We need a standard double-acting pneumatic cylinder, 80 mm bore and 200 mm stroke, for builders of packaging and handling machines. They bolt it onto brackets they already own, so it has to follow ISO 15552: 328 mm between mounting faces, M10 threads 17 mm deep on a 72 mm square at both ends, 45 d11 centring collars, and an M20 x 1.5 rod thread 40 mm long with its shoulder 45.6 mm ahead of the front face. Ports are G3/8. Customers also drop their own magnetic position switches into T-slots (5.2 mm mouth, 6.5 mm inside, 4.6 mm deep), and those have to work anywhere along the stroke.

The load is up to 210 kg on the customer's own guides, level or vertical, at up to 500 mm/s on 6 bar. I'd like the cylinder to stop that load by itself at both ends, with no separate shock absorber, and the fitter should be able to tune the stop with a hex key. Supply can go up to 12 bar, proof pressure is 18 bar, and the air around it runs from -20 to +80 °C. Keep it inside a 105 mm square and under 5 kg, because one person fits it overhead.

Plan on 20,000 a year and a factory cost of about €55. We're a pneumatics maker with our own machining and assembly, and at this volume I'll pay for tooling. We have no equipment for leak testing or for sealing porous metal, so that work goes outside.

The designer's answer:

**What 210 kg at 500 mm/s asks for**

Lifting 210 kg takes 2,060 N. At 6 bar the 80 mm bore pushes with 5,027 mm² × 0.6 MPa = 3,016 N. With a 25 mm rod it pulls 2,721 N. The weaker direction leaves 660 N for friction and acceleration.

Stopping is the harder case. The load carries ½ × 210 × 0.5² = 26 J, and the driving air keeps pushing while it slows. The worst case is lowering at 12 bar: over 31 mm the cushion must absorb 26 + 187 + 64 = 277 J, an average of 8.9 kN. On the 4,140 mm² between bore and cushion sleeve that is 22 bar. I size caps, screws and piston for a 30 bar peak, or 12.4 kN. The peak is an estimate still to be tested.

**Layout choices**

| Question | Chosen | Alternative, and why it loses |
|---|---|---|
| Stopping the load | air cushion, then a small rubber buffer | Rubber alone would face all 26 J plus the air's work; the buffer that fits here takes 1.8 J |
| Holding the caps | short screws into a profile barrel | Tie rods round a plain tube leave no slots, so the switches then need separate rails |
| Barrel outline | round wall, four ears, one flat side | A full 92.6 mm square weighs about 2.1 kg against 1.4 kg and takes the cylinder past 5 kg |
| Mounting threads | inside the cap screws' heads | Separate threads would compete with the screws for the same four corners |
| Making the caps | die casting | A front cap milled from a 93 × 93 × 83.2 mm block starts at 1.9 kg and ends near 0.5 kg; the cost aim rules it out |

**Barrel: pressure wall and switch rail**

The barrel is aluminium, so the piston magnet's field reaches the switches. The round wall is 3.3 mm thick, and 3.15 mm at the caps' seats, where 30 bar stresses it to 3 × 40.15 / 3.15 = 38 MPa. Two T-slots sit 20 mm either side of centre on the flat side. The bore is drawn to size by the extruder, which saves honing and serves the cost aim.

**One corner, two threads**

Each cap screw has a hollow head 36 mm long. The customer's M10 thread comes first, with a 6 mm key socket beneath it. The head stops 0.3 mm below the mounting face, so brackets rest on the cap.

At 30 bar a cap is pushed off with 15.2 kN, or 3.8 kN per screw. Tightening to 25 N m gives about 13 kN each. The mounting load of 3.1 kN per corner puts 48 MPa into the head's threaded wall; a bracket bolt tightened to the same 25 N m puts in 13,000 / 65 = 200 MPa.

**Rod and piston**

The rod's size comes from its M20 thread, which needs a shoulder behind it. Buckling doesn't decide: as a pinned column 700 mm long it would hold 77 kN, against 6 kN of push at 12 bar.

The piston is two identical halves closed round a ring magnet, so the magnet is a plain bought ring. An M14 × 1.5 nut clamps the halves against the rod's shoulder. At 60 N m it gives about 22 kN, or 205 MPa in the 11.7 mm thread relief.

On the bare casting the shoulder would press with 22,000 / 143 = 154 MPa, close to the yield of A380, and harder still at +80 °C, where the aluminium swells more than the rod. So a steel hub sits in each half's outer face. Its 26 mm flange spreads the force to 22,000 / 290 = 76 MPa, or about 97 MPa at +80 °C.

I expect settling to take 6 kN of the clamp and the aluminium's shrinking another 5 kN, which leaves 11 kN at -20 °C. The 12.4 kN cushion load arises with 12 bar behind the piston, which carries 1.2 MPa × 4,540 mm² = 5.4 kN of it outside the nut, so 7.0 kN is left to the clamp. A lifted load hangs on this joint: clamp and torque have to be tested at both temperatures before release.

At full stroke the guide band and rod bush are 74 mm apart, centre to centre. A side load at the rod's shoulder acts 236 mm ahead of the bush and loads the band with 3.2 times its own size. The customer's guides must therefore carry all side load.

**Air cushion and its adjustment**

- **Closing:** over the last 31 mm a 33.6 mm sleeve enters a lip seal in the cap and shuts the main exhaust. Trapped air leaves through a 4 mm duct and past a needle.
- **Adjusting:** the needle closes a 4.2 mm seat and has four turns of travel. A pressed-in ring stops it from being screwed out. Fully open, its top is flush with the cap.
- **Reversing:** the seal floats in its groove. Incoming air lifts it off its shoulder and passes through slots, so the piston starts without waiting for the needle.
- **Sharing parts:** the piston nut has nearly the rod's diameter, so one sleeve fits both sides.

The buffer takes the last 1.8 J, which means the load may arrive at 130 mm/s. At the nominal stop metal is 2 mm from metal; how much of that the air's push uses up by squeezing the buffer is to be tested.

**Pieces, materials and what each process asks**

| Piece | Material | Process and its demands |
|---|---|---|
| Barrel | aluminium 6063-T6 | extruded, sawn, both ends machined, anodised; constant section |
| Front and rear cap | aluminium A380 | die-cast, machined, impregnated, coated; draft, and cored hollows for even walls |
| Cap screw (8) | bolt steel 23MnB4 | cold headed, thread rolled, socket broached, tapped, class 8.8, zinc plated |
| Piston rod | stainless steel 420 | turned, flats milled, ground, polished |
| Piston half (2) | aluminium A380 | die-cast, turned; drafted pockets |
| Piston hub (2) | steel 11SMnPb30 | turned from bar, zinc plated |
| Piston nut | steel 11SMnPb30 | turned from bar, broached, zinc plated |
| Cushion sleeve (2), guide band | acetal | injection moulded; sealing faces free of gates |
| Rod, piston and cushion seals, buffers | TPU | injection moulded; parting and gate kept off the lips |
| Needle, retainer (2 each) | brass C360 | turned, nickel plated |

Bought: an oiled bronze bush 25 × 30 × 25, a ferrite ring 73 × 65 × 6, an M20 × 1.5 thin nut and six NBR O-rings.

**Air connections**

There are no cables or hoses inside. Each G3/8 port feeds a 9 mm duct. At 500 mm/s the air in it moves at about 5,027 / 63.6 × 0.5 = 40 m/s. Ports and needles share the flat side with the switch slots.

**Assembly and service**

1. Fit the cushion seal, O-rings, needle and retainer in each cap. Press the bush into the front cap from inside and snap the rod seal in from outside.
2. Fit an O-ring and a seal on each piston half. Stack sleeve, buffer, steel hub, piston half, magnet, band, second half, second hub, buffer and sleeve on the rod, then tighten the nut through the second sleeve.
3. Push the piston into the barrel. Fit both caps with their ports in line and tighten the screws crosswise.
4. Run on the rod nut, then test stroke and cushioning; the caps were leak tested outside, before coating.

The cushions adjust from outside with a 4 mm key. Piston seals need one cap off, and the thread locker must be renewed.

**Check against the brief**

| Target | Verdict |
|---|---|
| ISO 15552 faces, collars and threads, G3/8 | met: 328 mm between faces; M10, 17 mm deep, on a 72 mm square; 44.85 mm collars, within 45 d11; M20 × 1.5 over 40 mm, relief included; shoulder 45.6 mm ahead; G3/8, 12.5 mm deep |
| 80 mm bore, 200 mm stroke | met: bore drawn to 80 mm; 328 - 2 × 51 - 26 = 200 mm from buffer stop to buffer stop |
| Move 210 kg at 6 bar | met: 2,721 N in the weaker direction against 2,060 N |
| 500 mm/s | to be tested |
| Stop 210 kg unaided at both ends | **missed**, see below |
| Tune the stop with a hex key | met: 4 mm key, four turns |
| 12 bar supply, 18 bar proof | to be tested, outside |
| -20 to +80 °C | to be tested |
| Inside 105 mm square | met: 93 mm |
| Under 5 kg | met: 4.5 kg |
| Customers' switches | slots met: 5.2 mm mouth, 6.5 mm inside, 4.6 mm deep, running 21 mm past the magnet's centre at each end of the stroke; switching to be tested |
| €55 at 20,000 a year | not costed: tools, parts and outside work have to be priced at that volume before release; served by the drawn bore, cast caps, and shared sleeve and piston half |

Weak spots, both open; the model still has plain cushion sleeves:

- **End energy.** With the load level at 6 bar, I estimate 1.2 J left on retracting but 2.2 J on extending, against the buffer's 1.8 J. Lowered at full speed it leaves 6 J or more unless the needle is nearly shut. With plain sleeves such machines must run slower or add a shock absorber. Before release the cushion sleeves need tapering grooves that narrow the outlet as the load slows, tested with 210 kg at 500 mm/s, level and lowered, until 1.8 J or less is left; the cushion seals may wear faster.
- **Cap wall.** Only 2.2 mm remains between the four corner hollows and the spigot's O-ring groove. This is one reason every cap is leak tested. If the first castings leak there, the hollows must become slimmer.

design.py (build123d, millimetres) builds the pieces and their assembly, and ends with product, the parts list, where each made piece names the folder of its shop programs.

FILE: design.py
"""Double-acting profile cylinder to ISO 15552: bore 80, stroke 200, adjustable air cushions, piston magnet."""

from functools import cache
from math import cos, radians, tan

from build123d import *


# ---- Main sizes
BORE = 80
STROKE = 200
CUSHION = 31  # cushioned travel at each end
SQUARE = 93
BODY_L = 128 + STROKE  # ISO 15552 L8, between the mounting faces
CAP_L = 43
BARREL_L = BODY_L - 2 * CAP_L
PITCH = 72  # ISO 15552 TG, the mounting pattern for flanges, feet and clevises
MOUNT_D, MOUNT_PITCH, MOUNT_DEPTH = 10, 1.5, 17  # ISO 15552 RT and BG
MOUNT_CORE_D = MOUNT_D - MOUNT_PITCH
COLLAR_D = 44.85  # ISO 15552 B, 45 d11
COLLAR_L, REAR_COLLAR_L, BOSS_L = 15.7, 4, 34.2  # ISO 15552 VD, VA and L2
PROJECTION = 45.6  # ISO 15552 WH, mounting face to rod shoulder
RATED_BAR, PROOF_BAR = 12, 18
CUSHION_BAR, CUSHION_FORCE = 30, 12500  # about the peak in a cushion that stops the full load from full speed, lowering it at the rated pressure
EDGE, BREAK = 0.5, 0.3  # lead-in chamfers and broken edges
KEY_PLAY = 0.05  # across the flats of key sockets

# ---- Caps: z = 0 is the mounting face, +z points outward, +y is the port side
CAP_DRAFT, POCKET_DRAFT, CORE_DRAFT, CAST_FILLET = 0.75, 1.5, 1.5, 1.5
RIM_R, EAR_W, EAR_R, BLEND_R = 45.5, 18.8, 9.5, 1.5  # outline at the barrel
LAND_W, LAND_FROM = 70, 8  # level land round port and needle
POCKET_R, HUB_R, HUB_DROP = 40.8, 23.8, 0.5
POCKET_DEPTH, TOP_POCKET_DEPTH, POCKET_FILLET = 40, 19.5, 2
PAD_W, PAD_TIP_R, PAD_DROP = 9.2, 30, 2  # no wider than a die casting's wall may be
RIB_W, RIB_DROP = 4.4, 10
DIAGONALS = (45, 135, 225, 315)
NOSE_ROOT_D, NOSE_D, NOSE_CHAMFER = 44, 43.6, 0.6
SCREW_SEAT_D = 14.2
SCREW_SEAT_DEPTH, SCREW_HOLE_D = 36.3, 10.5  # ISO 273 fine clearance for M10
SPIGOT_SEAT_D = BORE + 0.3  # H8, cut in the barrel's ends together with the screw holes
SPIGOT_D, SPIGOT_L, SPIGOT_LEAD = SPIGOT_SEAT_D - 0.1, 6, 0.8
SPIGOT_END = CAP_L + SPIGOT_L
CAP_RING = (77, 1.5)  # O-ring, bore and cord
CAP_GROOVE_D, CAP_GROOVE_W, CAP_GROOVE_AT = SPIGOT_SEAT_D - 2.4, 2.1, CAP_L + 1.5
RECESS_D, RECESS_AT, RECESS_DRAFT, RECESS_FILLET = 72, 44, 4, 0.6  # its floor stops the buffer
MOUTH_D, THROAT_D, WELL_FLOOR, WELL_FILLET = 39.6, 34.8, 3.5, 0.4  # cushion well; its throat backs the cushion seal to within 1 of the sleeve
CUSHION_GROOVE_D, CUSHION_GROOVE_W, CUSHION_GROOVE_AT = 44.4, 5, 37
GALLERY_D, GALLERY_W, GALLERY_AT = 38, 8, 26  # behind the throat, it leads the port's air round the sleeve
DIMPLE_D, DIMPLE_DEPTH = 34, 2.5  # in the rear collar
GLAND_D = 33
GLAND_DEPTH = 10
GLAND_FLOOR = BOSS_L - GLAND_DEPTH
GLAND_GROOVE_D, GLAND_GROOVE_FROM, GLAND_GROOVE_W = 35, 4, 3  # above the seat's floor
ROD_HOLE_D = 26
BUSH_D, BUSH_L, BUSH_TOP = 30, 25, 22.5  # ISO 2795 sintered bush 25 x 30 x 25 in an H7 seat
BUSH_BORE, BUSH_TIGHT = 25.03, 0.045  # as sold, F7 inside and s7 outside
PORT_X, PORT_AT = 8.5, 30.5
PORT_D, PORT_PITCH, PORT_CORE_D = 16.662, 1.337, 15.25  # ISO 228 G3/8
PORT_THREAD_L, PORT_DEPTH, PORT_DUCT_D = 12.5, 15.5, 9
NEEDLE_X, NEEDLE_AT = -12.5, 29.5
RETAINER_D = 11  # reamed H7
RETAINER_L, RETAINER_SEAT_DEPTH, RETAINER_SEAT_ANGLE = 4.5, 5, 118  # the seat's cone leads the needle's O-ring in
NEEDLE_BORE_D, NEEDLE_BORE_DEPTH = 10, 12
NEEDLE_THREAD_D, NEEDLE_PITCH, NEEDLE_THREAD_DEPTH = 6, 0.75, 23.5
NEEDLE_CORE_D = NEEDLE_THREAD_D - NEEDLE_PITCH
SEAT_D, SEAT_DEPTH = 4.2, 25  # just under the bypass duct, so that the duct faces the needle's cone
BYPASS_D, BYPASS_Y = 4, 24
# Cored hollows keep the walls even; each is (corner centres, corner radius, depth of its mouth, depth of its end)
PAD_CORE_XY, CORING_DRAFT, CORING_FILLET = 23.9, 1, 1
CAP_CORES = (
    *[([(x * PAD_CORE_XY, y * PAD_CORE_XY)], 2.95, SPIGOT_END, 13.3) for x in (-1, 1) for y in (-1, 1)],  # behind the pads
    *[([(x * 22, 39.5), (x * 24.8, 39.5), (x * 24.8, 36.8), (x * 22.6, 37.4)], 2.1, CAP_L, 7) for x in (-1, 1)],  # beside the upper ears
    *[([(x * 18.8, 21.5), (x * 18.8, 26.6), (x * 23, 24)], 2.2, RECESS_AT, 22) for x in (-1, 1)],  # outside port and throttle
    ([(-6.3, 25.3), (-2, 26.2), (-4, 31.5)], 2.2, RECESS_AT, 22),  # between them
    ([(-16, 40), (-10, 42.4)], 1.9, CAP_L, 38),  # behind the throttle
    ([(-4, 42.7)], 1.9, CAP_L, 27.3))
TROUGH_R, TROUGH_END = (25, 35), 41  # in the back of the port block
DUCT_END_Y = 11  # port duct and needle seat open into the well above this

# ---- Barrel: cylinder profile, its bore drawn over a mandrel to 80 H11 and Ra 0.4
BARREL_SQUARE, BARREL_R, BARREL_EAR_W, BARREL_EAR_R = 92.6, 43.3, 18.4, 9.3
BARREL_TOP = BARREL_SQUARE / 2
SLOT_X, SLOT_MOUTH, SLOT_W, SLOT_LIP, SLOT_DEPTH = 20, 5.2, 6.5, 1.4, 4.6  # T-slot 8 for position switches
VEE, VEE_ROOT_R = ((35, 0), (32.9, 4.6), (28.5, 0)), 1.2  # x and depth of the groove beside each upper lobe
PROFILE_FILLET = 0.4
LEAD_IN_L, LEAD_IN_ANGLE = 1.1, 30  # for seals and O-rings
LEAD_IN_D = SPIGOT_SEAT_D + 2 * LEAD_IN_L * tan(radians(LEAD_IN_ANGLE))
SPIGOT_SEAT_L, RUN_OUT_R = SPIGOT_L + 0.2, 3  # the seat runs out gently into the bore, so the piston's lips pass
CHANNEL_D = 7.5  # as extruded, with stock for drilling the screw holes to position
BARREL_THREAD_L, BARREL_HOLE_L = 23, 27.5

# ---- Cap screw: z = 0 under the head
HEAD_D, HEAD_L, HEAD_EDGE_R, HEAD_MOUTH_D = 13.5, SCREW_SEAT_DEPTH - 0.3, 0.8, MOUNT_D + 0.2
SHANK_L, SHANK_PLAIN_L, SHANK_D, HEAD_BREAK = 26, 6, 9.03, 0.1
HEAD_HOLE_DEPTH, SCREW_KEY, SCREW_KEY_DEPTH, SCREW_PILOT_DEPTH = 20, 6, 5, 26  # ISO 2936 hexagon key

# ---- Piston: z = 0 between the halves
HALF_L, HUB_D, HUB_L = 13, 22, 2.5
HUB_FLANGE_D, HUB_FLANGE_L = 26, 2.5  # sunk in the half's face, it spreads the nut's clamp over the aluminium
STUB_D = 16  # the piston's seat on the rod
STUB_THREAD_D, STUB_PITCH = 14, 1.5  # smaller than the seat, so that the O-rings pass it untouched
MAGNET_D, MAGNET_BORE, MAGNET_L = 73, 65, 6  # buried under the band's seat
MAGNET_PLAY, MAGNET_DRAFT, MAGNET_FILLET = 0.2, 4, 0.8  # of its cast groove
BAND_D, BAND_SEAT_D, BAND_W, BAND_GAP = BORE - 0.2, 76.8, 9, 2
PLAY = 0.1  # on each side of band, sleeve and buffer
MAGNET_SEAT_L, BAND_SEAT_L = MAGNET_L / 2 + MAGNET_PLAY, BAND_W / 2 + PLAY  # in each half
PISTON_LAND_D, PISTON_RIM_D, RIM_LEAD = 79, 75, 0.8
SEAL_GROOVE_D, SEAL_GROOVE_AT, SEAL_GROOVE_W = 70, 6, 5.2
STUB_RING = (STUB_D, 1.5)
STUB_GROOVE_D, STUB_GROOVE_AT, STUB_GROOVE_W = 18.4, 6, 2.1
CORING_R, CORING_DEPTH, PISTON_RIBS, PISTON_RIB_W = (15.5, 30.5), 8.5, 6, 3
PISTON_NUT_D, PISTON_NUT_L, PISTON_NUT_THREAD_L = 24.9, 30, 20
PISTON_KEY, PISTON_KEY_DEPTH = 17, 8  # ISO 2936 hexagon key
SLEEVE_D, SLEEVE_BORE, SLEEVE_FOOT_D, SLEEVE_DRAFT = 33.6, 25.2, 30.4, 0.5
SLEEVE_NOSE_L, SLEEVE_NOSE_D = 3, 30
FLANGE_PLAY = 0.3  # the sleeve's flange is this much shorter than the hub, so the nut clamps metal only

# ---- Rod: z = 0 at the front shoulder
ROD_D = 24.97  # 25 f7
ROD_THREAD_D, ROD_PITCH, ROD_THREAD_L = 20, 1.5, 40  # ISO 15552 KK and A
ROD_FLATS, ROD_FLATS_L = 22, 8  # ISO 15552 SW; the flats stay ahead of the wiper even with the buffer fully squeezed
ROD_CHAMFER = 1.6
ROD_LEAD_L, ROD_LEAD_D = 2, 23.8  # leads the rod through its seal
RELIEF_W, RELIEF_DROP = 3, 2.3  # thread reliefs
STUB_FIT_D, STUB_PLAIN_L, STUB_L = STUB_D - 0.03, 30, 50
STUB_LEAD_L, STUB_LEAD_D = 2.5, 14.4  # a cone that opens the O-rings onto their seat
NUT_FLATS, NUT_L, NUT_GAP = 30, 10, 10  # ISO 8675 M20 x 1.5, and its distance from the shoulder

# ---- Seals and buffer, as half sections (radius, height) in their free shape
ROD_SEAL = ((12.1, 0.9), (12.4, 0.4), (13.3, 0.4), (14.2, 3.4), (15, 3.4), (15.7, 0), (16.5, 0), (16.8, 0.7), (16.6, 4.2), (17.3, 5.8),
            (17.3, 7), (16.5, 7), (16.5, 9.6), (13.8, 9.6), (12.9, 10.6), (12.3, 10.6), (12.6, 8.6), (12.6, 4))  # lips and bead behind its face
PISTON_SEAL = ((35.1, 0), (39.5, 0), (39.6, 1.5), (40.45, 4.2), (40.1, 4.8), (39.2, 4.8), (37.9, 2.2), (37, 2.2), (36, 4.8), (35.1, 4.8),
               (34.75, 4.2), (35, 1.5))
CUSHION_SEAL_L, CUSHION_SEAL_R, CUSHION_LIP_AT, CUSHION_LIP_L = 4.6, 21.3, 3.7, 4.2
CUSHION_SEAL = ((THROAT_D / 2, 0), (CUSHION_SEAL_R - 0.1, 0), (CUSHION_SEAL_R, CUSHION_LIP_AT), (CUSHION_SEAL_R - 0.1, CUSHION_SEAL_L), (19.6, CUSHION_SEAL_L),
                (18.9, 2), (18.2, 2), (17.2, CUSHION_LIP_L), (16.4, CUSHION_LIP_L), (16.1, CUSHION_LIP_AT), (17.2, 1.2))
CENTRING_RIB_D, CUSHION_PLAY = 2, 0.25  # ribs keep the cushion seal central, yet free to float
RETURN_SLOTS, RETURN_SLOT_W, RETURN_SLOT_DEPTH = 8, 6, 1.6  # let incoming air round the cushion seal
BUFFER_D, BUFFER_L, BUFFER_LIP_L, BUFFER_GROOVE = 56, 7, HUB_L + 0.3, 2.5
BUFFER_GAPS, BUFFER_GAP_W, BUFFER_GAP_DEPTH = 6, 6, 2

# ---- Cushion needle: z = 0 at its top
NECK_D, NEEDLE_KEY = 7, 4  # ISO 2936 hexagon key
NEEDLE_KEY_DEPTH, NEEDLE_HOLE_DEPTH = 3, 4
NEEDLE_HEAD_D, NEEDLE_HEAD_END = NEEDLE_BORE_D - 0.1, 8.5
NEEDLE_RING = (7.5, 1.5)
NEEDLE_GROOVE_D, NEEDLE_GROOVE_AT, NEEDLE_GROOVE_W = 7.6, 5.5, 2
NEEDLE_RELIEF_D, NEEDLE_THREAD_FROM, NEEDLE_THREAD_TO = 4.8, 10, 19
STEM_D, CONE_FROM, NEEDLE_L, TIP_D = 4.8, 21.4, 25, 1.2
NEEDLE_SHUT = SEAT_DEPTH - CONE_FROM - (NEEDLE_L - CONE_FROM) * (STEM_D - SEAT_D) / (STEM_D - TIP_D)  # its top below the land when shut
NEEDLE_SET = NEEDLE_SHUT - 2 * NEEDLE_PITCH  # two turns open
RETAINER_BORE, RETAINER_TIGHT = NECK_D + 0.2, 0.08  # the knurl's interference

# ---- Places along the bore, from the front mounting face, rod retracted
STOP_AT = RECESS_AT + BUFFER_L  # piston's face behind either mounting face, at the end of its stroke
PISTON_AT = BODY_L - STOP_AT - HALF_L
ROD_L = PROJECTION + PISTON_AT - HALF_L - HUB_L
SLEEVE_L = STOP_AT - (CUSHION_GROOVE_AT + CUSHION_LIP_AT) + CUSHION + SLEEVE_NOSE_L
TOP = SQUARE / 2


def slope(degrees):
    return tan(radians(degrees))


def half_section(points):
    """A half section to revolve about Z. A point is (radius, z), or (radius, z, fillet) at a rounded corner."""
    with BuildSketch(Plane.XZ) as section:
        Polygon(*[point[:2] for point in points], align=None)
        for r, z, corner in (point for point in points if len(point) == 3):
            fillet(section.vertices().sort_by_distance((r, z, 0))[0], corner)
    return section.sketch


def lobed_outline(square, rim_r, ear_w, ear_r):
    """A round wall with four diagonal ears; a flat face bridges the upper two."""
    with BuildSketch() as outline:
        for angle in DIAGONALS[:2]:
            Rectangle(2 * square, ear_w, rotation=angle)
        Polygon((0, 0), (square, square), (-square, square), align=None)
        RectangleRounded(square, square, ear_r, mode=Mode.INTERSECT)
        Circle(rim_r)
        flank_ends = [v for v in outline.vertices() if min(abs(v.X), abs(v.Y)) < square / 2 - ear_r - 1 and abs(v.Y) > ear_w / 2]
        fillet(flank_ends, BLEND_R)
    return outline.sketch


def rib_section(angle):
    """A drafted rib with a round top, across the diagonal at that angle."""
    shoulder, foot = -RIB_DROP - RIB_W / 2, -POCKET_DEPTH - 1
    foot_w = RIB_W / 2 + (shoulder - foot) * slope(POCKET_DRAFT)
    with BuildSketch(Plane.YZ.rotated((0, 0, angle))) as section:
        with BuildLine():
            side = Line((-foot_w, foot), (-RIB_W / 2, shoulder))
            crown = TangentArc(side @ 1, (RIB_W / 2, shoulder), tangent=side % 1)
            Polyline(crown @ 1, (foot_w, foot), side @ 0)
        make_face()
    return section.sketch


@cache
def pockets():
    """The hollow between hub and rim, parted by four ribs with pads; the port block fills the foot of the upper pocket."""
    lean, over = slope(POCKET_DRAFT), 1
    shrink = (over + PAD_DROP) * lean
    with BuildPart() as hollow:
        revolve(half_section([(HUB_R - over * lean, over), (POCKET_R + over * lean, over),
                              (POCKET_R - POCKET_DEPTH * lean, -POCKET_DEPTH), (HUB_R + POCKET_DEPTH * lean, -POCKET_DEPTH)]), Axis.Z)
        with BuildSketch(Plane.XY.offset(over)):
            with PolarLocations(PAD_TIP_R + PAD_W, len(DIAGONALS), DIAGONALS[0]):
                SlotOverall(2 * (PAD_W - shrink), PAD_W - 2 * shrink)
        extrude(amount=-POCKET_DEPTH - 2 * over, taper=-POCKET_DRAFT, mode=Mode.SUBTRACT)
        for angle in DIAGONALS:
            extrude(rib_section(angle), amount=PAD_TIP_R + PAD_W / 2, mode=Mode.SUBTRACT)
        with BuildSketch(Plane.XY.offset(-TOP_POCKET_DEPTH)):
            Polygon((0, 0), (TOP, TOP), (-TOP, TOP), align=None)
        extrude(amount=-POCKET_DEPTH, mode=Mode.SUBTRACT)
        fillet([e for e in hollow.edges() if e.center().Z < -PAD_DROP - 1], POCKET_FILLET)
        # the pads' tops blend into the rim, whose mouth is eased all round
        revolve(half_section([(PAD_TIP_R - 1, over), (POCKET_R + EDGE, over), (POCKET_R - BREAK, -PAD_DROP, CAST_FILLET), (PAD_TIP_R - 1, -PAD_DROP)]), Axis.Z)
    return hollow.part


@cache
def cap_shell(stock=0.0):
    """The die-cast body that both caps share; stock lies on its two end faces."""
    with BuildPart() as shell:
        with BuildSketch(Plane.XY.offset(-CAP_L - stock)):
            add(lobed_outline(SQUARE, RIM_R, EAR_W, EAR_R))
        extrude(amount=CAP_L + 2 * stock, taper=CAP_DRAFT)
        chamfer(shell.edges().group_by(Axis.Z)[-1], BREAK + stock)
        add(pockets(), mode=Mode.SUBTRACT)
        with Locations((0, 0, stock - HUB_DROP)):
            Cylinder(HUB_R + 1, 2, align=(Align.CENTER, Align.CENTER, Align.MIN), mode=Mode.SUBTRACT)
    return shell.part


def spigot_section():
    """The spigot that centres a cap in the barrel, with its O-ring groove."""
    r, groove_r, groove_end = SPIGOT_D / 2, CAP_GROOVE_D / 2, CAP_GROOVE_AT + CAP_GROOVE_W
    return [(0, -CAP_L), (r, -CAP_L), (r, -CAP_GROOVE_AT), (groove_r, -CAP_GROOVE_AT), (groove_r, -groove_end), (r, -groove_end),
            (r, SPIGOT_LEAD - SPIGOT_END), (r - SPIGOT_LEAD / 2, -SPIGOT_END), (0, -SPIGOT_END)]


def well_section():
    """From the spigot inward: recess, cushion seal groove, throat, gallery, cushion well."""
    recess_r, groove_r, groove_end = RECESS_D / 2, CUSHION_GROOVE_D / 2, CUSHION_GROOVE_AT + CUSHION_GROOVE_W
    throat_r, gallery_r, gallery_end = THROAT_D / 2, GALLERY_D / 2, GALLERY_AT + GALLERY_W
    return [(0, -SPIGOT_END), (recess_r + (SPIGOT_END - RECESS_AT) * slope(RECESS_DRAFT), -SPIGOT_END), (recess_r, -RECESS_AT, RECESS_FILLET),
            (MOUTH_D / 2 + EDGE, -RECESS_AT), (MOUTH_D / 2, -RECESS_AT + EDGE), (MOUTH_D / 2, -groove_end),
            (groove_r, -groove_end), (groove_r, -CUSHION_GROOVE_AT), (throat_r + BREAK, -CUSHION_GROOVE_AT), (throat_r, BREAK - CUSHION_GROOVE_AT),
            (throat_r, -gallery_end), (gallery_r, -gallery_end), (gallery_r, -GALLERY_AT), (throat_r, -GALLERY_AT),
            (throat_r, -WELL_FLOOR, WELL_FILLET), (0, -WELL_FLOOR)]


@cache
def cap_coring(past=0.0):
    """The cored hollows, open toward the barrel; past draws them on beyond their mouths."""
    grow = past * slope(CORING_DRAFT)
    with BuildPart() as coring:
        with BuildSketch(Plane.XY.offset(-RECESS_AT - past)) as trough:
            Circle(TROUGH_R[1] + grow)
            Circle(TROUGH_R[0] - grow, mode=Mode.SUBTRACT)
            Polygon((0, 0), (TOP - 4, TOP), (4 - TOP, TOP), align=None, mode=Mode.INTERSECT)
            fillet(trough.vertices(), 2)
        extrude(amount=RECESS_AT + past - TROUGH_END, taper=CORING_DRAFT)
        fillet(coring.edges().group_by(Axis.Z)[-1], CORING_FILLET)
        for centres, radius, mouth, end in CAP_CORES:
            add(core_pin(centres, radius + grow, mouth + past, end))
    return coring.part


def core_pin(centres, radius, mouth, end):
    """A round, oblong or cornered pin with draft and a rounded end."""
    with BuildPart() as pin:
        with BuildSketch(Plane.XY.offset(-mouth)):
            if len(centres) == 1:
                with Locations(*centres):
                    Circle(radius)
            elif len(centres) == 2:
                SlotCenterPoint((Vector(centres[0]) + Vector(centres[1])) / 2, centres[1], 2 * radius)
            else:
                Polygon(*centres, align=None)
                offset(amount=radius)
        extrude(amount=mouth - end, dir=(0, 0, 1), taper=CORING_DRAFT)
        fillet(pin.edges().group_by(Axis.Z)[-1], CORING_FILLET)
    return pin.part


def on_land(x, at):
    """The plane of the land at a hole, z pointing out of the cap."""
    return Plane((x, TOP, -at), x_dir=(1, 0, 0), z_dir=(0, 1, 0))


def screw_places():
    return GridLocations(PITCH, PITCH, 2, 2)


@cache
def cap_body():
    """What both caps share: shell, land, spigot, cushion well, screw seats, port and throttle."""
    with BuildPart() as cap:
        add(cap_shell())
        with BuildSketch(on_land(0, (CAP_L + LAND_FROM) / 2)):
            Trapezoid(LAND_W, CAP_L - LAND_FROM, 90 - CAP_DRAFT, rotation=180)
        extrude(amount=-1)
        revolve(half_section(spigot_section()), Axis.Z)
        revolve(half_section(well_section()), Axis.Z, mode=Mode.SUBTRACT)
        add(cap_coring(), mode=Mode.SUBTRACT)
        with screw_places():
            CounterBoreHole(SCREW_HOLE_D / 2, SCREW_SEAT_D / 2, SCREW_SEAT_DEPTH, CAP_L + 1)
            CounterSinkHole(SCREW_HOLE_D / 2, SCREW_SEAT_D / 2 + BREAK, SCREW_SEAT_DEPTH, 90)
        with Locations(on_land(PORT_X, PORT_AT)):
            Hole(PORT_D / 2, PORT_THREAD_L)
            Hole(PORT_CORE_D / 2, PORT_DEPTH)
            Hole(PORT_DUCT_D / 2, TOP - DUCT_END_Y)
            CounterSinkHole(PORT_DUCT_D / 2, PORT_D / 2 + EDGE, PORT_DEPTH, 90)
        with Locations(on_land(NEEDLE_X, NEEDLE_AT)):
            Hole(RETAINER_D / 2, RETAINER_SEAT_DEPTH)
            with Locations((0, 0, -RETAINER_SEAT_DEPTH)):
                CounterSinkHole(NEEDLE_BORE_D / 2, RETAINER_D / 2, NEEDLE_BORE_DEPTH - RETAINER_SEAT_DEPTH, RETAINER_SEAT_ANGLE)
            Hole(NEEDLE_THREAD_D / 2, NEEDLE_THREAD_DEPTH)
            Hole(NEEDLE_CORE_D / 2, SEAT_DEPTH)
            CounterSinkHole(SEAT_D / 2, RETAINER_D / 2 + BREAK, TOP - DUCT_END_Y, 90)
        with Locations((NEEDLE_X, BYPASS_Y, -NEEDLE_AT)):
            Cylinder(BYPASS_D / 2, RECESS_AT - NEEDLE_AT, align=(Align.CENTER, Align.CENTER, Align.MAX), mode=Mode.SUBTRACT)
    return cap.part


def make_front_cap():
    collar_r, gland_r, groove_r = COLLAR_D / 2, GLAND_D / 2, GLAND_GROOVE_D / 2
    groove_from = GLAND_FLOOR + GLAND_GROOVE_FROM
    groove_to = groove_from + GLAND_GROOVE_W
    with BuildPart() as cap:
        add(cap_body())
        # stepped boss
        revolve(half_section([(0, -HUB_DROP), (collar_r, -HUB_DROP), (collar_r, COLLAR_L - EDGE), (NOSE_ROOT_D / 2, COLLAR_L),
                              (NOSE_D / 2, BOSS_L - NOSE_CHAMFER), (NOSE_D / 2 - NOSE_CHAMFER, BOSS_L), (0, BOSS_L)]), Axis.Z)
        # bush seat, its shoulder, and the rod seal's seat
        revolve(half_section([(0, -WELL_FLOOR), (BUSH_D / 2 + EDGE, -WELL_FLOOR), (BUSH_D / 2, -WELL_FLOOR + 2 * EDGE), (BUSH_D / 2, BUSH_TOP),
                              (ROD_HOLE_D / 2, BUSH_TOP), (ROD_HOLE_D / 2, GLAND_FLOOR), (gland_r, GLAND_FLOOR), (gland_r, groove_from),
                              (groove_r, groove_from), (groove_r, groove_to), (gland_r, groove_to), (gland_r, BOSS_L - EDGE),
                              (gland_r + EDGE, BOSS_L), (0, BOSS_L)]), Axis.Z, mode=Mode.SUBTRACT)
    return cap.part


def make_rear_cap():
    collar_r, floor = COLLAR_D / 2, REAR_COLLAR_L - DIMPLE_DEPTH
    with BuildPart() as cap:
        add(cap_body())  # its pockets repeat the front cap's
        revolve(half_section([(0, -HUB_DROP), (collar_r, -HUB_DROP), (collar_r, REAR_COLLAR_L - EDGE), (collar_r - EDGE, REAR_COLLAR_L),
                              (DIMPLE_D / 2, REAR_COLLAR_L), (DIMPLE_D / 2 - DIMPLE_DEPTH, floor, CAST_FILLET), (0, floor)]), Axis.Z)
    return cap.part


def barrel_outline():
    """The outside of the extruded profile, with its sensor slots and V grooves."""
    with BuildSketch() as outline:
        add(lobed_outline(BARREL_SQUARE, BARREL_R, BARREL_EAR_W, BARREL_EAR_R))
        with Locations((-SLOT_X, BARREL_TOP), (SLOT_X, BARREL_TOP)):
            Rectangle(SLOT_MOUTH, 2 * SLOT_DEPTH, mode=Mode.SUBTRACT)
            with Locations((0, -SLOT_LIP)):
                Rectangle(SLOT_W, SLOT_DEPTH - SLOT_LIP, align=(Align.CENTER, Align.MAX), mode=Mode.SUBTRACT)
        for side in (-1, 1):
            Polygon(*[(side * x, BARREL_TOP - depth) for x, depth in VEE[::-side]], align=None, mode=Mode.SUBTRACT)
        corners = [v for v in outline.vertices() if v.Y > BARREL_TOP - SLOT_DEPTH - 1 and abs(v.X) < PITCH / 2]
        roots = [v for v in corners if abs(abs(v.X) - VEE[1][0]) < 0.1]
        fillet([v for v in corners if v not in roots and abs(v.Y - BARREL_TOP + SLOT_LIP) > 0.1], PROFILE_FILLET)
        fillet([outline.vertices().sort_by_distance(root)[0] for root in roots], VEE_ROOT_R)
    return outline.sketch


def make_barrel():
    """From z = 0 at the front cap to -BARREL_L."""
    seat_r, seat_end = SPIGOT_SEAT_D / 2, -SPIGOT_SEAT_L - RUN_OUT_R
    seat = half_section([(0, 0), (LEAD_IN_D / 2, 0), (seat_r, -LEAD_IN_L), (seat_r, seat_end, RUN_OUT_R), (0, seat_end)])
    with BuildPart() as barrel:
        with BuildSketch():
            add(barrel_outline())
            Circle(BORE / 2, mode=Mode.SUBTRACT)
            with screw_places():
                Circle(CHANNEL_D / 2, mode=Mode.SUBTRACT)
        extrude(amount=-BARREL_L)
        for end in (Plane.XY, Plane((0, 0, -BARREL_L), x_dir=(1, 0, 0), z_dir=(0, 0, -1))):
            revolve(end.location * seat, Axis.Z, mode=Mode.SUBTRACT)
            with Locations(end):
                with screw_places():
                    Hole(MOUNT_CORE_D / 2, BARREL_HOLE_L)
                    CounterSinkHole(MOUNT_D / 2, MOUNT_D / 2 + BREAK, BARREL_THREAD_L, 90)
    return barrel.part


def make_cap_screw():
    """A hollow head: the mounting thread first, the key socket beneath it."""
    with BuildPart() as screw:
        revolve(half_section([(0, HEAD_L), (HEAD_D / 2, HEAD_L), (HEAD_D / 2, HEAD_BREAK), (HEAD_D / 2 - HEAD_BREAK, 0), (SHANK_D / 2 + EDGE, 0), (SHANK_D / 2, -EDGE),
                              (SHANK_D / 2, -SHANK_PLAIN_L), (MOUNT_D / 2, -SHANK_PLAIN_L), (MOUNT_D / 2, 1 - SHANK_L), (MOUNT_D / 2 - 1, -SHANK_L),
                              (0, -SHANK_L)]), Axis.Z)
        fillet(screw.edges().filter_by(GeomType.CIRCLE).sort_by(Axis.Z)[-1], HEAD_EDGE_R)
        with Locations((0, 0, HEAD_L)):
            Hole(MOUNT_D / 2, MOUNT_DEPTH)
            CounterSinkHole(MOUNT_CORE_D / 2, HEAD_MOUTH_D / 2, HEAD_HOLE_DEPTH, 90)
            Hole(SCREW_KEY / 2, SCREW_PILOT_DEPTH)
        with BuildSketch(Plane.XY.offset(HEAD_L - HEAD_HOLE_DEPTH)):
            RegularPolygon((SCREW_KEY + KEY_PLAY) / 2, 6, major_radius=False)
        extrude(amount=-SCREW_KEY_DEPTH, mode=Mode.SUBTRACT)
    return screw.part


def make_piston_rod():
    r, thread_r, stub_r, end = ROD_D / 2, ROD_THREAD_D / 2, STUB_THREAD_D / 2, -ROD_L - STUB_L
    front_relief_r, rear_relief_r, relief_at = thread_r - RELIEF_DROP / 2, stub_r - RELIEF_DROP / 2, -ROD_L - STUB_PLAIN_L
    with BuildPart() as rod:
        revolve(half_section([
            (0, ROD_THREAD_L), (thread_r - ROD_CHAMFER, ROD_THREAD_L), (thread_r, ROD_THREAD_L - ROD_CHAMFER), (thread_r, RELIEF_W),
            (front_relief_r, RELIEF_W), (front_relief_r, 0), (ROD_LEAD_D / 2, 0), (r, -ROD_LEAD_L),
            (r, BREAK - ROD_L), (r - BREAK, -ROD_L), (STUB_FIT_D / 2, -ROD_L), (STUB_FIT_D / 2, relief_at + STUB_LEAD_L), (STUB_LEAD_D / 2, relief_at),
            (rear_relief_r, relief_at), (rear_relief_r, relief_at - RELIEF_W), (stub_r, relief_at - RELIEF_W),
            (stub_r, end + ROD_CHAMFER), (stub_r - ROD_CHAMFER, end), (0, end)]), Axis.Z)
        with GridLocations(ROD_FLATS + ROD_D, 0, 2, 1):
            Box(ROD_D, ROD_D, ROD_FLATS_L, align=(Align.CENTER, Align.CENTER, Align.MAX), mode=Mode.SUBTRACT)
    return rod.part


@cache
def piston_coring():
    """What is cored in a piston half's inner face: six pockets between ribs, and the magnet's groove."""
    inner, outer, grow = MAGNET_BORE / 2 - MAGNET_PLAY, MAGNET_D / 2 + MAGNET_PLAY, MAGNET_SEAT_L * slope(MAGNET_DRAFT)
    with BuildPart() as coring:
        with BuildSketch() as plan:
            Circle(CORING_R[1])
            Circle(CORING_R[0], mode=Mode.SUBTRACT)
            with PolarLocations(sum(CORING_R) / 2, PISTON_RIBS):
                Rectangle(CORING_R[1], PISTON_RIB_W, mode=Mode.SUBTRACT)
            fillet(plan.vertices(), 2.5)
        extrude(amount=CORING_DEPTH, taper=3.5)
        fillet(coring.edges().group_by(Axis.Z)[-1], 1.5)
        revolve(half_section([(inner - grow, 0), (outer + grow, 0), (outer, MAGNET_SEAT_L, MAGNET_FILLET), (inner, MAGNET_SEAT_L, MAGNET_FILLET)]), Axis.Z)
    return coring.part


def make_piston_half():
    groove_end, ring_end = SEAL_GROOVE_AT + SEAL_GROOVE_W, STUB_GROOVE_AT + STUB_GROOVE_W
    seat_r, seat_at = HUB_FLANGE_D / 2 + PLAY, HALF_L - HUB_FLANGE_L  # for the steel hub
    bore_r, band_r, land_r, rim_r = STUB_D / 2, BAND_SEAT_D / 2, PISTON_LAND_D / 2, PISTON_RIM_D / 2
    with BuildPart() as half:
        revolve(half_section([
            (bore_r + EDGE, 0), (band_r - BREAK, 0), (band_r, BREAK), (band_r, BAND_SEAT_L), (land_r, BAND_SEAT_L),
            (land_r, SEAL_GROOVE_AT), (SEAL_GROOVE_D / 2, SEAL_GROOVE_AT), (SEAL_GROOVE_D / 2, groove_end),
            (rim_r, groove_end), (rim_r, HALF_L - RIM_LEAD), (rim_r - RIM_LEAD, HALF_L),
            (seat_r, HALF_L), (seat_r, seat_at, BREAK),
            (bore_r + BREAK, seat_at), (bore_r, seat_at - BREAK), (bore_r, ring_end), (STUB_GROOVE_D / 2, ring_end), (STUB_GROOVE_D / 2, STUB_GROOVE_AT),
            (bore_r, STUB_GROOVE_AT), (bore_r, EDGE)]), Axis.Z)
        add(piston_coring(), mode=Mode.SUBTRACT)
    return half.part


def make_piston_hub():
    """A flanged steel ring between a piston half and the rod's shoulder or the nut; z = 0 is the piston's face."""
    bore_r, hub_r, flange_r = STUB_D / 2, HUB_D / 2, HUB_FLANGE_D / 2
    with BuildPart() as hub:
        revolve(half_section([
            (bore_r + BREAK, -HUB_FLANGE_L), (flange_r - BREAK, -HUB_FLANGE_L), (flange_r, BREAK - HUB_FLANGE_L), (flange_r, -BREAK), (flange_r - BREAK, 0),
            (hub_r, 0, BREAK), (hub_r, HUB_L - BREAK), (hub_r - BREAK, HUB_L),
            (bore_r + BREAK, HUB_L), (bore_r, HUB_L - BREAK), (bore_r, BREAK - HUB_FLANGE_L)]), Axis.Z)
    return hub.part


def make_piston_nut():
    """A round nut of the rod's diameter, so that one cushion sleeve fits both sides of the piston."""
    with BuildPart() as nut:
        Cylinder(PISTON_NUT_D / 2, PISTON_NUT_L, align=(Align.CENTER, Align.CENTER, Align.MIN))
        chamfer(nut.edges().filter_by(GeomType.CIRCLE), BREAK)
        with Locations(Plane.XY.reverse()):
            CounterSinkHole(STUB_THREAD_D / 2, STUB_THREAD_D / 2 + BREAK, PISTON_NUT_L, 90)
        with Locations((0, 0, PISTON_NUT_L)):
            Hole(PISTON_KEY / 2, PISTON_NUT_L - PISTON_NUT_THREAD_L)
        with BuildSketch(Plane.XY.offset(PISTON_NUT_L)):
            RegularPolygon((PISTON_KEY + KEY_PLAY) / 2, 6, major_radius=False)
        extrude(amount=-PISTON_KEY_DEPTH, mode=Mode.SUBTRACT)
    return nut.part


def sleeve_section():
    """z = 0 is the piston's face. The buffer's lip holds the flange against the rod's shoulder or the nut; the nose finds the cushion seal."""
    lean, nose_at, flange_r = slope(SLEEVE_DRAFT), SLEEVE_L - SLEEVE_NOSE_L, HUB_D / 2 + PLAY
    return [(flange_r, FLANGE_PLAY), (SLEEVE_FOOT_D / 2, FLANGE_PLAY), (SLEEVE_FOOT_D / 2, HUB_L, EDGE), (SLEEVE_D / 2, HUB_L), (SLEEVE_D / 2 - nose_at * lean, nose_at),
            (SLEEVE_NOSE_D / 2, SLEEVE_L),
            (SLEEVE_BORE / 2 + (SLEEVE_L - HUB_L) * lean, SLEEVE_L), (SLEEVE_BORE / 2, HUB_L, EDGE), (flange_r + HUB_L * lean, HUB_L)]


def make_cushion_sleeve():
    with BuildPart() as sleeve:
        revolve(half_section(sleeve_section()), Axis.Z)
    return sleeve.part


def make_guide_band():
    """A split ring, slightly crowned on both sides of its parting."""
    outer, inner, half, crown = BAND_D / 2, BAND_SEAT_D / 2, BAND_W / 2, 0.05
    gap, open_gap = BAND_GAP / 2, BAND_GAP / 2 + BAND_W * slope(CORE_DRAFT)
    with BuildPart() as band:
        revolve(half_section([(inner, 0), (inner + crown, -half), (outer - crown, -half), (outer, 0), (outer - crown, half), (inner + crown, half)]), Axis.Z)
        with BuildSketch(Plane.YZ):
            Polygon((gap, 0), (open_gap, BAND_W), (-open_gap, BAND_W), (-gap, 0), (-open_gap, -BAND_W), (open_gap, -BAND_W), align=None)
        extrude(amount=-BORE, mode=Mode.SUBTRACT)
    return band.part


def make_rod_seal():
    """Pressure lips inside, a retaining bead, a wiper lip outside."""
    with BuildPart() as seal:
        revolve(half_section(ROD_SEAL), Axis.Z)
    return seal.part


def make_piston_seal():
    with BuildPart() as seal:
        revolve(half_section(PISTON_SEAL), Axis.Z)
    return seal.part


def make_cushion_seal():
    """A floating check valve: its flat face shuts on the groove's wall, its slotted face lets air in."""
    with BuildPart() as seal:
        revolve(half_section(CUSHION_SEAL), Axis.Z)
        with BuildSketch():
            with PolarLocations((CUSHION_GROOVE_D - CENTRING_RIB_D) / 2 - CUSHION_PLAY, RETURN_SLOTS, 180 / RETURN_SLOTS):
                Circle(CENTRING_RIB_D / 2)
        extrude(amount=CUSHION_LIP_AT, taper=-1)
        with BuildSketch(Plane.XY.offset(CUSHION_SEAL_L - RETURN_SLOT_DEPTH)):
            with PolarLocations(CUSHION_SEAL_R - 1, RETURN_SLOTS):
                Rectangle(4, RETURN_SLOT_W)
        extrude(amount=RETURN_SLOT_DEPTH + 1, taper=-3, mode=Mode.SUBTRACT)
    return seal.part


def make_buffer():
    """Lies on the piston's face, its inner lip under the sleeve's step; gaps between the pads let air spread over the piston."""
    r, bore_r, lip_r = BUFFER_D / 2, SLEEVE_D / 2 + PLAY, SLEEVE_FOOT_D / 2 + PLAY
    middle = (r + bore_r) / 2
    with BuildPart() as buffer:
        revolve(half_section([(lip_r, 0), (middle - BUFFER_GROOVE, 0), (middle - 1, BUFFER_GROOVE), (middle + 1, BUFFER_GROOVE), (middle + BUFFER_GROOVE, 0),
                              (r, 0), (r - 0.2, BUFFER_L), (bore_r + 0.2, BUFFER_L), (bore_r, BUFFER_LIP_L), (lip_r, BUFFER_LIP_L)]), Axis.Z)
        with BuildSketch(Plane.XY.offset(BUFFER_L - BUFFER_GAP_DEPTH)):
            with PolarLocations(middle, BUFFER_GAPS):
                Rectangle(r - bore_r + 4, BUFFER_GAP_W)
        extrude(amount=BUFFER_GAP_DEPTH + 1, taper=-10, mode=Mode.SUBTRACT)
    return buffer.part


def make_cushion_needle():
    neck_r, head_r, thread_r, groove_end = NECK_D / 2, NEEDLE_HEAD_D / 2, NEEDLE_THREAD_D / 2, NEEDLE_GROOVE_AT + NEEDLE_GROOVE_W
    with BuildPart() as needle:
        revolve(half_section([
            (0, 0), (neck_r - BREAK, 0), (neck_r, -BREAK), (neck_r, -RETAINER_L), (head_r, -RETAINER_L), (head_r, -NEEDLE_GROOVE_AT),
            (NEEDLE_GROOVE_D / 2, -NEEDLE_GROOVE_AT), (NEEDLE_GROOVE_D / 2, -groove_end), (head_r, -groove_end), (head_r, EDGE - NEEDLE_HEAD_END),
            (head_r - EDGE, -NEEDLE_HEAD_END), (NEEDLE_RELIEF_D / 2, -NEEDLE_HEAD_END), (NEEDLE_RELIEF_D / 2, -NEEDLE_THREAD_FROM),
            (thread_r, -NEEDLE_THREAD_FROM), (thread_r, thread_r - STEM_D / 2 - NEEDLE_THREAD_TO), (STEM_D / 2, -NEEDLE_THREAD_TO), (STEM_D / 2, -CONE_FROM),
            (TIP_D / 2, -NEEDLE_L), (0, -NEEDLE_L)]), Axis.Z)
        Hole(NEEDLE_KEY / 2, NEEDLE_HOLE_DEPTH)
        with BuildSketch():
            RegularPolygon((NEEDLE_KEY + KEY_PLAY) / 2, 6, major_radius=False)
        extrude(amount=-NEEDLE_KEY_DEPTH, mode=Mode.SUBTRACT)
    return needle.part


def make_needle_retainer():
    """A knurled ring, pressed in flush, that keeps the needle from being screwed right out."""
    with BuildPart() as retainer:
        Cylinder((RETAINER_D + RETAINER_TIGHT) / 2, RETAINER_L, align=(Align.CENTER, Align.CENTER, Align.MAX))
        chamfer(retainer.edges().filter_by(GeomType.CIRCLE).sort_by(Axis.Z)[0], BREAK)
        Hole(RETAINER_BORE / 2)
    return retainer.part


# ---- Bought pieces
def make_rod_nut():
    bore_r, flat_r, corner_r = ROD_THREAD_D / 2, NUT_FLATS / 2, NUT_FLATS / 2 / cos(radians(30))
    drop = (corner_r - flat_r + 0.5) * slope(30)
    with BuildPart() as nut:
        with BuildSketch():
            RegularPolygon(corner_r, 6)
        extrude(amount=NUT_L)
        revolve(half_section([(bore_r + EDGE, 0), (flat_r - 0.4, 0), (corner_r + 0.1, drop), (corner_r + 0.1, NUT_L - drop), (flat_r - 0.4, NUT_L),
                              (bore_r + EDGE, NUT_L), (bore_r, NUT_L - EDGE), (bore_r, EDGE)]), Axis.Z, mode=Mode.INTERSECT)
    return nut.part


def make_ring(outside, bore, length):
    with BuildPart() as ring:
        Cylinder(outside / 2, length)
        Hole(bore / 2)
        chamfer(ring.edges().filter_by(GeomType.CIRCLE), BREAK)
    return ring.part


def make_rod_bush():
    return make_ring(BUSH_D + BUSH_TIGHT, BUSH_BORE, BUSH_L)


def make_magnet_ring():
    return make_ring(MAGNET_D, MAGNET_BORE, MAGNET_L)


def make_o_ring(bore, cord):
    with BuildPart() as ring:
        Torus((bore + cord) / 2, cord / 2)
    return ring.part


if __name__ == "__main__":
    def forward(y):
        """On the bore's axis at y, z pointing to the rod end."""
        return Plane((0, y, TOP), x_dir=(1, 0, 0), z_dir=(0, -1, 0)).location

    def backward(y):
        return Plane((0, y, TOP), x_dir=(-1, 0, 0), z_dir=(0, 1, 0)).location

    def inward(cap, depth):
        """At that depth behind a cap's mounting face, z pointing to the piston."""
        return cap * Location((0, 0, -depth), (0, 180, 0))

    front, rear = forward(0), backward(BODY_L)
    caps, halves = (front, rear), (forward(PISTON_AT), backward(PISTON_AT))
    throttles = [cap * on_land(NEEDLE_X, NEEDLE_AT).location for cap in caps]
    rod = forward(-PROJECTION)

    cap_screw, piston_half, piston_hub, sleeve = make_cap_screw(), make_piston_half(), make_piston_hub(), make_cushion_sleeve()
    piston_seal, cushion_seal, buffer = make_piston_seal(), make_cushion_seal(), make_buffer()
    needle, retainer = make_cushion_needle(), make_needle_retainer()
    cap_ring, stub_ring, needle_ring = make_o_ring(*CAP_RING), make_o_ring(*STUB_RING), make_o_ring(*NEEDLE_RING)

    assembly = Compound(children=[
        forward(CAP_L) * make_barrel(),  # Barrel-1
        front * make_front_cap(),  # Front cap-1
        rear * make_rear_cap(),  # Rear cap-1
        *[cap * place * Pos(0, 0, -SCREW_SEAT_DEPTH) * cap_screw for cap in caps for place in screw_places()],  # Cap screw
        front * Pos(0, 0, GLAND_FLOOR) * make_rod_seal(),  # Rod seal-1
        front * Pos(0, 0, BUSH_TOP - BUSH_L / 2) * make_rod_bush(),  # Rod bush-1
        *[inward(cap, CAP_GROOVE_AT + CAP_GROOVE_W / 2) * cap_ring for cap in caps],  # Cap O-ring
        *[inward(cap, CUSHION_GROOVE_AT) * cushion_seal for cap in caps],  # Cushion seal
        *[place * Pos(0, 0, -NEEDLE_SET) * needle for place in throttles],  # Cushion needle
        *[place * Pos(0, 0, -NEEDLE_SET - NEEDLE_GROOVE_AT - NEEDLE_GROOVE_W / 2) * needle_ring for place in throttles],  # Needle O-ring
        *[place * retainer for place in throttles],  # Needle retainer
        rod * make_piston_rod(),  # Piston rod-1
        rod * Location((0, 0, NUT_GAP), (0, 0, 30)) * make_rod_nut(),  # Rod nut-1
        *[half * piston_half for half in halves],  # Piston half
        *[half * Pos(0, 0, HALF_L) * piston_hub for half in halves],  # Piston hub
        *[half * Pos(0, 0, SEAL_GROOVE_AT) * piston_seal for half in halves],  # Piston seal
        *[half * Pos(0, 0, STUB_GROOVE_AT + STUB_GROOVE_W / 2) * stub_ring for half in halves],  # Piston O-ring
        *[half * Pos(0, 0, HALF_L) * sleeve for half in halves],  # Cushion sleeve
        *[half * Pos(0, 0, HALF_L) * buffer for half in halves],  # Buffer
        halves[0] * make_magnet_ring(),  # Magnet ring-1
        halves[0] * Rot(0, 0, -90) * make_guide_band(),  # Guide band-1
        halves[1] * Pos(0, 0, HALF_L + HUB_L) * make_piston_nut(),  # Piston nut-1
    ])

    def thread(male, d, pitch, start, end):
        return {"male": male, "d": d, "pitch": pitch, "from": list(start), "to": list(end)}

    def put(copies, way, travel, **more):
        return {"put": copies, "from": way, "travel": travel, **more}

    def cap_steps(cap, n, inside):
        """Seals and throttle of cap n; inside is the way to the piston."""
        return [{"put": [cap]},
                put([f"Cushion seal-{n}"], inside, 20),
                put([f"Cap O-ring-{n}"], inside, 15),
                {"group": f"needle {n}", "steps": [{"put": [f"Cushion needle-{n}"]}, put([f"Needle O-ring-{n}"], UP, 12)]},
                put([f"@needle {n}"], UP, 35),
                put([f"Needle retainer-{n}"], UP, 10)]

    def half_steps(n, outside):
        return [{"put": [f"Piston half-{n}"]}, put([f"Piston O-ring-{n}"], outside, 12), put([f"Piston seal-{n}"], outside, 15)]

    AHEAD, BEHIND, UP = [0, -1, 0], [0, 1, 0], [0, 0, 1]
    corners = [(place.position.X, place.position.Y) for place in screw_places()]
    cap_threads = [thread(False, PORT_D, PORT_PITCH, (PORT_X, TOP, -PORT_AT), (PORT_X, TOP - PORT_THREAD_L, -PORT_AT)),
                   thread(False, NEEDLE_THREAD_D, NEEDLE_PITCH, (NEEDLE_X, TOP - NEEDLE_BORE_DEPTH, -NEEDLE_AT), (NEEDLE_X, TOP - NEEDLE_THREAD_DEPTH, -NEEDLE_AT))]
    barrel_threads = [thread(False, MOUNT_D, MOUNT_PITCH, (x, y, z), (x, y, z + depth))
                      for x, y in corners for z, depth in ((0, -BARREL_THREAD_L), (-BARREL_L, BARREL_THREAD_L))]
    needle_range = [-360 * (NEEDLE_SHUT - NEEDLE_SET) / NEEDLE_PITCH, 360 * NEEDLE_SET / NEEDLE_PITCH]
    nut_range = [-360 * NUT_GAP / ROD_PITCH, 360 * (ROD_THREAD_L - NUT_GAP) / ROD_PITCH]
    ports = [list((cap * Pos(PORT_X, TOP - 3, -PORT_AT)).position) for cap in caps]
    chambers = [list((cap * Pos(0, -BUFFER_D / 2 - 4, -SPIGOT_END)).position) for cap in caps]
    ends = ((1, "front", "Front cap-1"), (2, "rear", "Rear cap-1"))

    product = {
        "name": "ISO 15552 pneumatic cylinder, bore 80, stroke 200",
        "yearly": 20000,
        "pieces": {
            "Barrel": {"folder": "barrel", "material": "aluminium 6063-T6", "finish": "anodised aluminium", "threads": barrel_threads},
            # between machining and coat, both caps go out to be vacuum impregnated, and each is leak tested at the proof pressure
            "Front cap": {"folder": "front_cap", "material": "aluminium A380", "finish": "#9a9b9c paint", "threads": cap_threads},
            "Rear cap": {"folder": "rear_cap", "material": "aluminium A380", "finish": "#9a9b9c paint", "threads": cap_threads},
            "Cap screw": {"folder": "cap_screw", "material": "bolt steel 23MnB4", "finish": "zinc steel", "threads": [
                thread(True, MOUNT_D, MOUNT_PITCH, (0, 0, -SHANK_PLAIN_L), (0, 0, -SHANK_L)),
                thread(False, MOUNT_D, MOUNT_PITCH, (0, 0, HEAD_L), (0, 0, HEAD_L - MOUNT_DEPTH))]},
            "Piston rod": {"folder": "piston_rod", "material": "stainless steel 420", "finish": "stainless steel", "threads": [  # high-alloy X20Cr13
                thread(True, ROD_THREAD_D, ROD_PITCH, (0, 0, RELIEF_W), (0, 0, ROD_THREAD_L)),
                thread(True, STUB_THREAD_D, STUB_PITCH, (0, 0, -ROD_L - STUB_PLAIN_L - RELIEF_W), (0, 0, -ROD_L - STUB_L))]},
            "Piston half": {"folder": "piston_half", "material": "aluminium A380", "finish": "aluminium"},
            "Piston hub": {"folder": "piston_hub", "material": "free-cutting steel 11SMnPb30", "finish": "zinc steel"},
            "Piston nut": {"folder": "piston_nut", "material": "free-cutting steel 11SMnPb30", "finish": "zinc steel", "threads": [
                thread(False, STUB_THREAD_D, STUB_PITCH, (0, 0, 0), (0, 0, PISTON_NUT_THREAD_L))]},
            "Cushion sleeve": {"folder": "cushion_sleeve", "material": "acetal (POM)", "finish": "white plastic"},
            "Guide band": {"folder": "guide_band", "material": "acetal (POM)", "finish": "black plastic", "flexible": True},
            "Rod seal": {"folder": "rod_seal", "material": "TPU", "finish": "#2ba3dc plastic"},
            "Piston seal": {"folder": "piston_seal", "material": "TPU", "finish": "#2ba3dc plastic"},
            "Cushion seal": {"folder": "cushion_seal", "material": "TPU", "finish": "#2ba3dc plastic"},
            "Buffer": {"folder": "buffer", "material": "TPU", "finish": "#e0c878 plastic"},
            "Cushion needle": {"folder": "cushion_needle", "material": "brass C360", "finish": "nickel", "threads": [
                thread(True, NEEDLE_THREAD_D, NEEDLE_PITCH, (0, 0, -NEEDLE_THREAD_FROM), (0, 0, -NEEDLE_THREAD_TO))]},
            "Needle retainer": {"folder": "needle_retainer", "material": "brass C360", "finish": "nickel"},
            "Rod nut": {"bought": "ISO 8675 thin nut M20x1.5", "material": "cold-heading steel C10C", "finish": "zinc steel", "grams": 36, "threads": [
                thread(False, ROD_THREAD_D, ROD_PITCH, (0, 0, 0), (0, 0, NUT_L))]},
            "Rod bush": {"bought": "oiled plain bearing bush ISO 2795 25x30x25", "material": "sintered bronze", "finish": "bronze", "grams": 35},
            "Magnet ring": {"bought": "bonded ferrite ring magnet 73x65x6", "material": "ferrite", "finish": "dark grey plastic", "grams": 19},
            "Cap O-ring": {"bought": "ORING 77x1.5", "material": "rubber NBR"},
            "Piston O-ring": {"bought": "ORING 16x1.5", "material": "rubber NBR"},
            "Needle O-ring": {"bought": "ORING 7.5x1.5", "material": "rubber NBR"},
        },
        "bodies": {
            "housing": ["Barrel-1"],
            "rod nut": ["Rod nut-1"],
            "rod": ["Piston rod-1", "Piston nut-1", "Magnet ring-1", "Guide band-1",
                    *[f"{piece}-{n}" for piece in ("Piston half", "Piston hub", "Piston seal", "Piston O-ring", "Cushion sleeve", "Buffer") for n in (1, 2)]],
            **{f"{end} needle": [f"Cushion needle-{n}", f"Needle O-ring-{n}"] for n, end, cap in ends},
        },
        "joins": [["Rod bush-1", "Front cap-1", "press"], ["Rod seal-1", "Front cap-1", "snap"],
                  *[[f"Needle retainer-{n}", cap, "press"] for n, end, cap in ends],
                  # With thread locker. Piston nut 60 N m: 22 kN, and about 11 kN once settled and at -20 C, against 7 kN;
                  # the air behind the piston bears the rest of the cushion's load.
                  # Cap screws 25 N m: 13 kN each, and 9 kN once settled and cold, against 3.8 kN.
                  ["Piston nut-1", "Piston rod-1", "glue"], *[[f"Cap screw-{n}", "Barrel-1", "glue"] for n in range(1, 9)]],
        "joints": [
            # air drives the slide; nothing guides the round piston against turning, so the rod also spins freely
            {"name": "stroke", "type": "turn-slide", "on": "housing", "moves": "rod", "at": [0, 0, TOP], "axis": AHEAD, "range": [0, STROKE]},
            *[{"name": f"{end} cushion", "type": "screw", "on": "housing", "moves": f"{end} needle", "at": list(place.position), "axis": UP,
               "pitch": NEEDLE_PITCH, "range": needle_range, "holds_by": [f"Needle O-ring-{n}", cap]} for (n, end, cap), place in zip(ends, throttles)],
            # supplied run on by hand; it locks against the user's clevis or coupling
            {"name": "lock nut", "type": "screw", "on": "rod", "moves": "rod nut", "at": [0, -PROJECTION - NUT_GAP, TOP], "axis": AHEAD, "pitch": ROD_PITCH,
             "range": nut_range, "comes_out": True},
        ],
        "stops": [{"joint": "stroke.slide", "at": 0, "between": ["Buffer-2", "Rear cap-1"]},
                  {"joint": "stroke.slide", "at": STROKE, "between": ["Buffer-1", "Front cap-1"]},
                  {"joint": "lock nut", "at": nut_range[0], "between": ["Rod nut-1", "Piston rod-1"]},
                  *[{"joint": f"{end} cushion", "at": needle_range[0], "between": [f"Cushion needle-{n}", cap]} for n, end, cap in ends],
                  *[{"joint": f"{end} cushion", "at": needle_range[1], "between": [f"Cushion needle-{n}", f"Needle retainer-{n}"]} for n, end, cap in ends]],
        # Supply: filtered air, 0.4 to 12 bar, from the machine's 5/2 valve to two G3/8 ports; the rear port extends the rod, the front port retracts it.
        # Push 3016 N and pull 2721 N at 6 bar, push 6032 N at 12 bar. The cylinder has no electrics; the magnet works the user's switches in the slots.
        "drives": [{"joint": "stroke.slide", "by": ["Barrel-1", "Piston half-1"], "rated": 3016, "peak": 6032, "speed": 500, "brake": False}],
        # The payload is lifted in an outside guide, at 70% of the push at 6 bar. Stopped from 500 mm/s at 6 bar, it raises the cushion to 8 to 17 bar
        # when level and 13 to 23 bar when lowered; caps, screws, piston and cushion seals are sized for CUSHION_BAR.
        # The buffers take 1.8 J, so the needles are set to let it arrive at 130 mm/s at most; where that can't be set, the machine needs a shock absorber.
        "tools": [{"on": "Piston rod-1", "at": [0, -PROJECTION - ROD_THREAD_L, TOP], "payload_kg": 210}],
        "order": [
            {"group": "front end", "steps": [*cap_steps("Front cap-1", 1, BEHIND), put(["Rod bush-1"], BEHIND, 80), put(["Rod seal-1"], AHEAD, 20)]},
            {"group": "rear end", "steps": cap_steps("Rear cap-1", 2, AHEAD)},
            {"group": "front half", "steps": half_steps(1, AHEAD)},
            {"group": "rear half", "steps": half_steps(2, BEHIND)},
            {"group": "piston", "steps": [  # the halves go on over a thin fitting sleeve that covers the stub's thread
                {"put": ["Piston rod-1"]}, put(["Cushion sleeve-1"], BEHIND, 100), put(["Buffer-1"], BEHIND, 60),
                put(["Piston hub-1"], BEHIND, 55), put(["@front half"], BEHIND, 55), put(["Magnet ring-1"], BEHIND, 45),
                put(["Guide band-1"], BEHIND, 45), put(["@rear half"], BEHIND, 45), put(["Piston hub-2"], BEHIND, 30), put(["Buffer-2"], BEHIND, 30),
                put(["Cushion sleeve-2"], BEHIND, 30), put(["Piston nut-1"], BEHIND, 50)]},
            {"put": ["Barrel-1"]},
            put(["@piston"], BEHIND, 380),
            put(["@front end"], AHEAD, 145),  # over a fitting sleeve that covers the rod's thread and flats
            put([f"Cap screw-{n}" for n in (1, 2, 3, 4)], AHEAD, 70),
            put(["@rear end"], BEHIND, 55),
            put([f"Cap screw-{n}" for n in (5, 6, 7, 8)], BEHIND, 70),
            put(["Rod nut-1"], AHEAD, 40),
        ],
        "show": [{"move": {"front cushion": -360, "rear cushion": -360}, "seconds": 0.8},
                 {"move": {"stroke.slide": STROKE - CUSHION}, "seconds": 1, "steady": True}, {"move": {"stroke.slide": STROKE}, "seconds": 0.7},
                 {"move": {"stroke.turn": 120}, "seconds": 0.8},
                 {"move": {"stroke.slide": CUSHION}, "seconds": 1, "steady": True}, {"move": {"stroke.slide": 0}, "seconds": 0.7},
                 {"move": {"stroke.turn": 0, "front cushion": 0, "rear cushion": 0}, "seconds": 0.8}],
        "spec": {
            "size": [SQUARE, ROD_THREAD_L + PROJECTION + BODY_L + REAR_COLLAR_L, SQUARE], "grams": 4500,
            "mates": [["Front cap-1", "G3/8"], ["Rear cap-1", "G3/8"], ["Piston rod-1", "M20x1.5"], ["Front cap-1", f"holes {PITCH}"], ["Rear cap-1", f"holes {PITCH}"]],
            "work": [{"drive": "stroke.slide", "by": "fluid", "out": "stroke.slide", "travel": STROKE, "newtons": 2100, "rated": 3016}],
            "loads": [*[{"in": copy, "bar": CUSHION_BAR} for copy in ("Barrel-1", "Front cap-1", "Rear cap-1")], {"joint": "stroke.slide", "newtons": CUSHION_FORCE},
                      *[{"joint": f"{end} cushion", "newton_metres": 1} for n, end, cap in ends]],
            "flows": [
                {"of": "air", "bar": RATED_BAR, "in": ports[0], "out": chambers[0], "open": {"stroke.slide": STROKE / 2}, "bore": 6},
                {"of": "air", "bar": RATED_BAR, "in": ports[1], "out": chambers[1], "open": {"stroke.slide": STROKE / 2}, "bore": 6},
                {"of": "air", "bar": RATED_BAR, "in": chambers[0], "out": ports[0], "bore": 0.5,
                 "open": {"stroke.slide": STROKE - CUSHION / 2, "front cushion": needle_range[1]}, "shut": {"stroke.slide": STROKE - CUSHION / 2, "front cushion": needle_range[0]}},
                {"of": "air", "bar": RATED_BAR, "in": chambers[1], "out": ports[1], "bore": 0.5,
                 "open": {"stroke.slide": CUSHION / 2, "rear cushion": needle_range[1]}, "shut": {"stroke.slide": CUSHION / 2, "rear cushion": needle_range[0]}}],
        },
    }
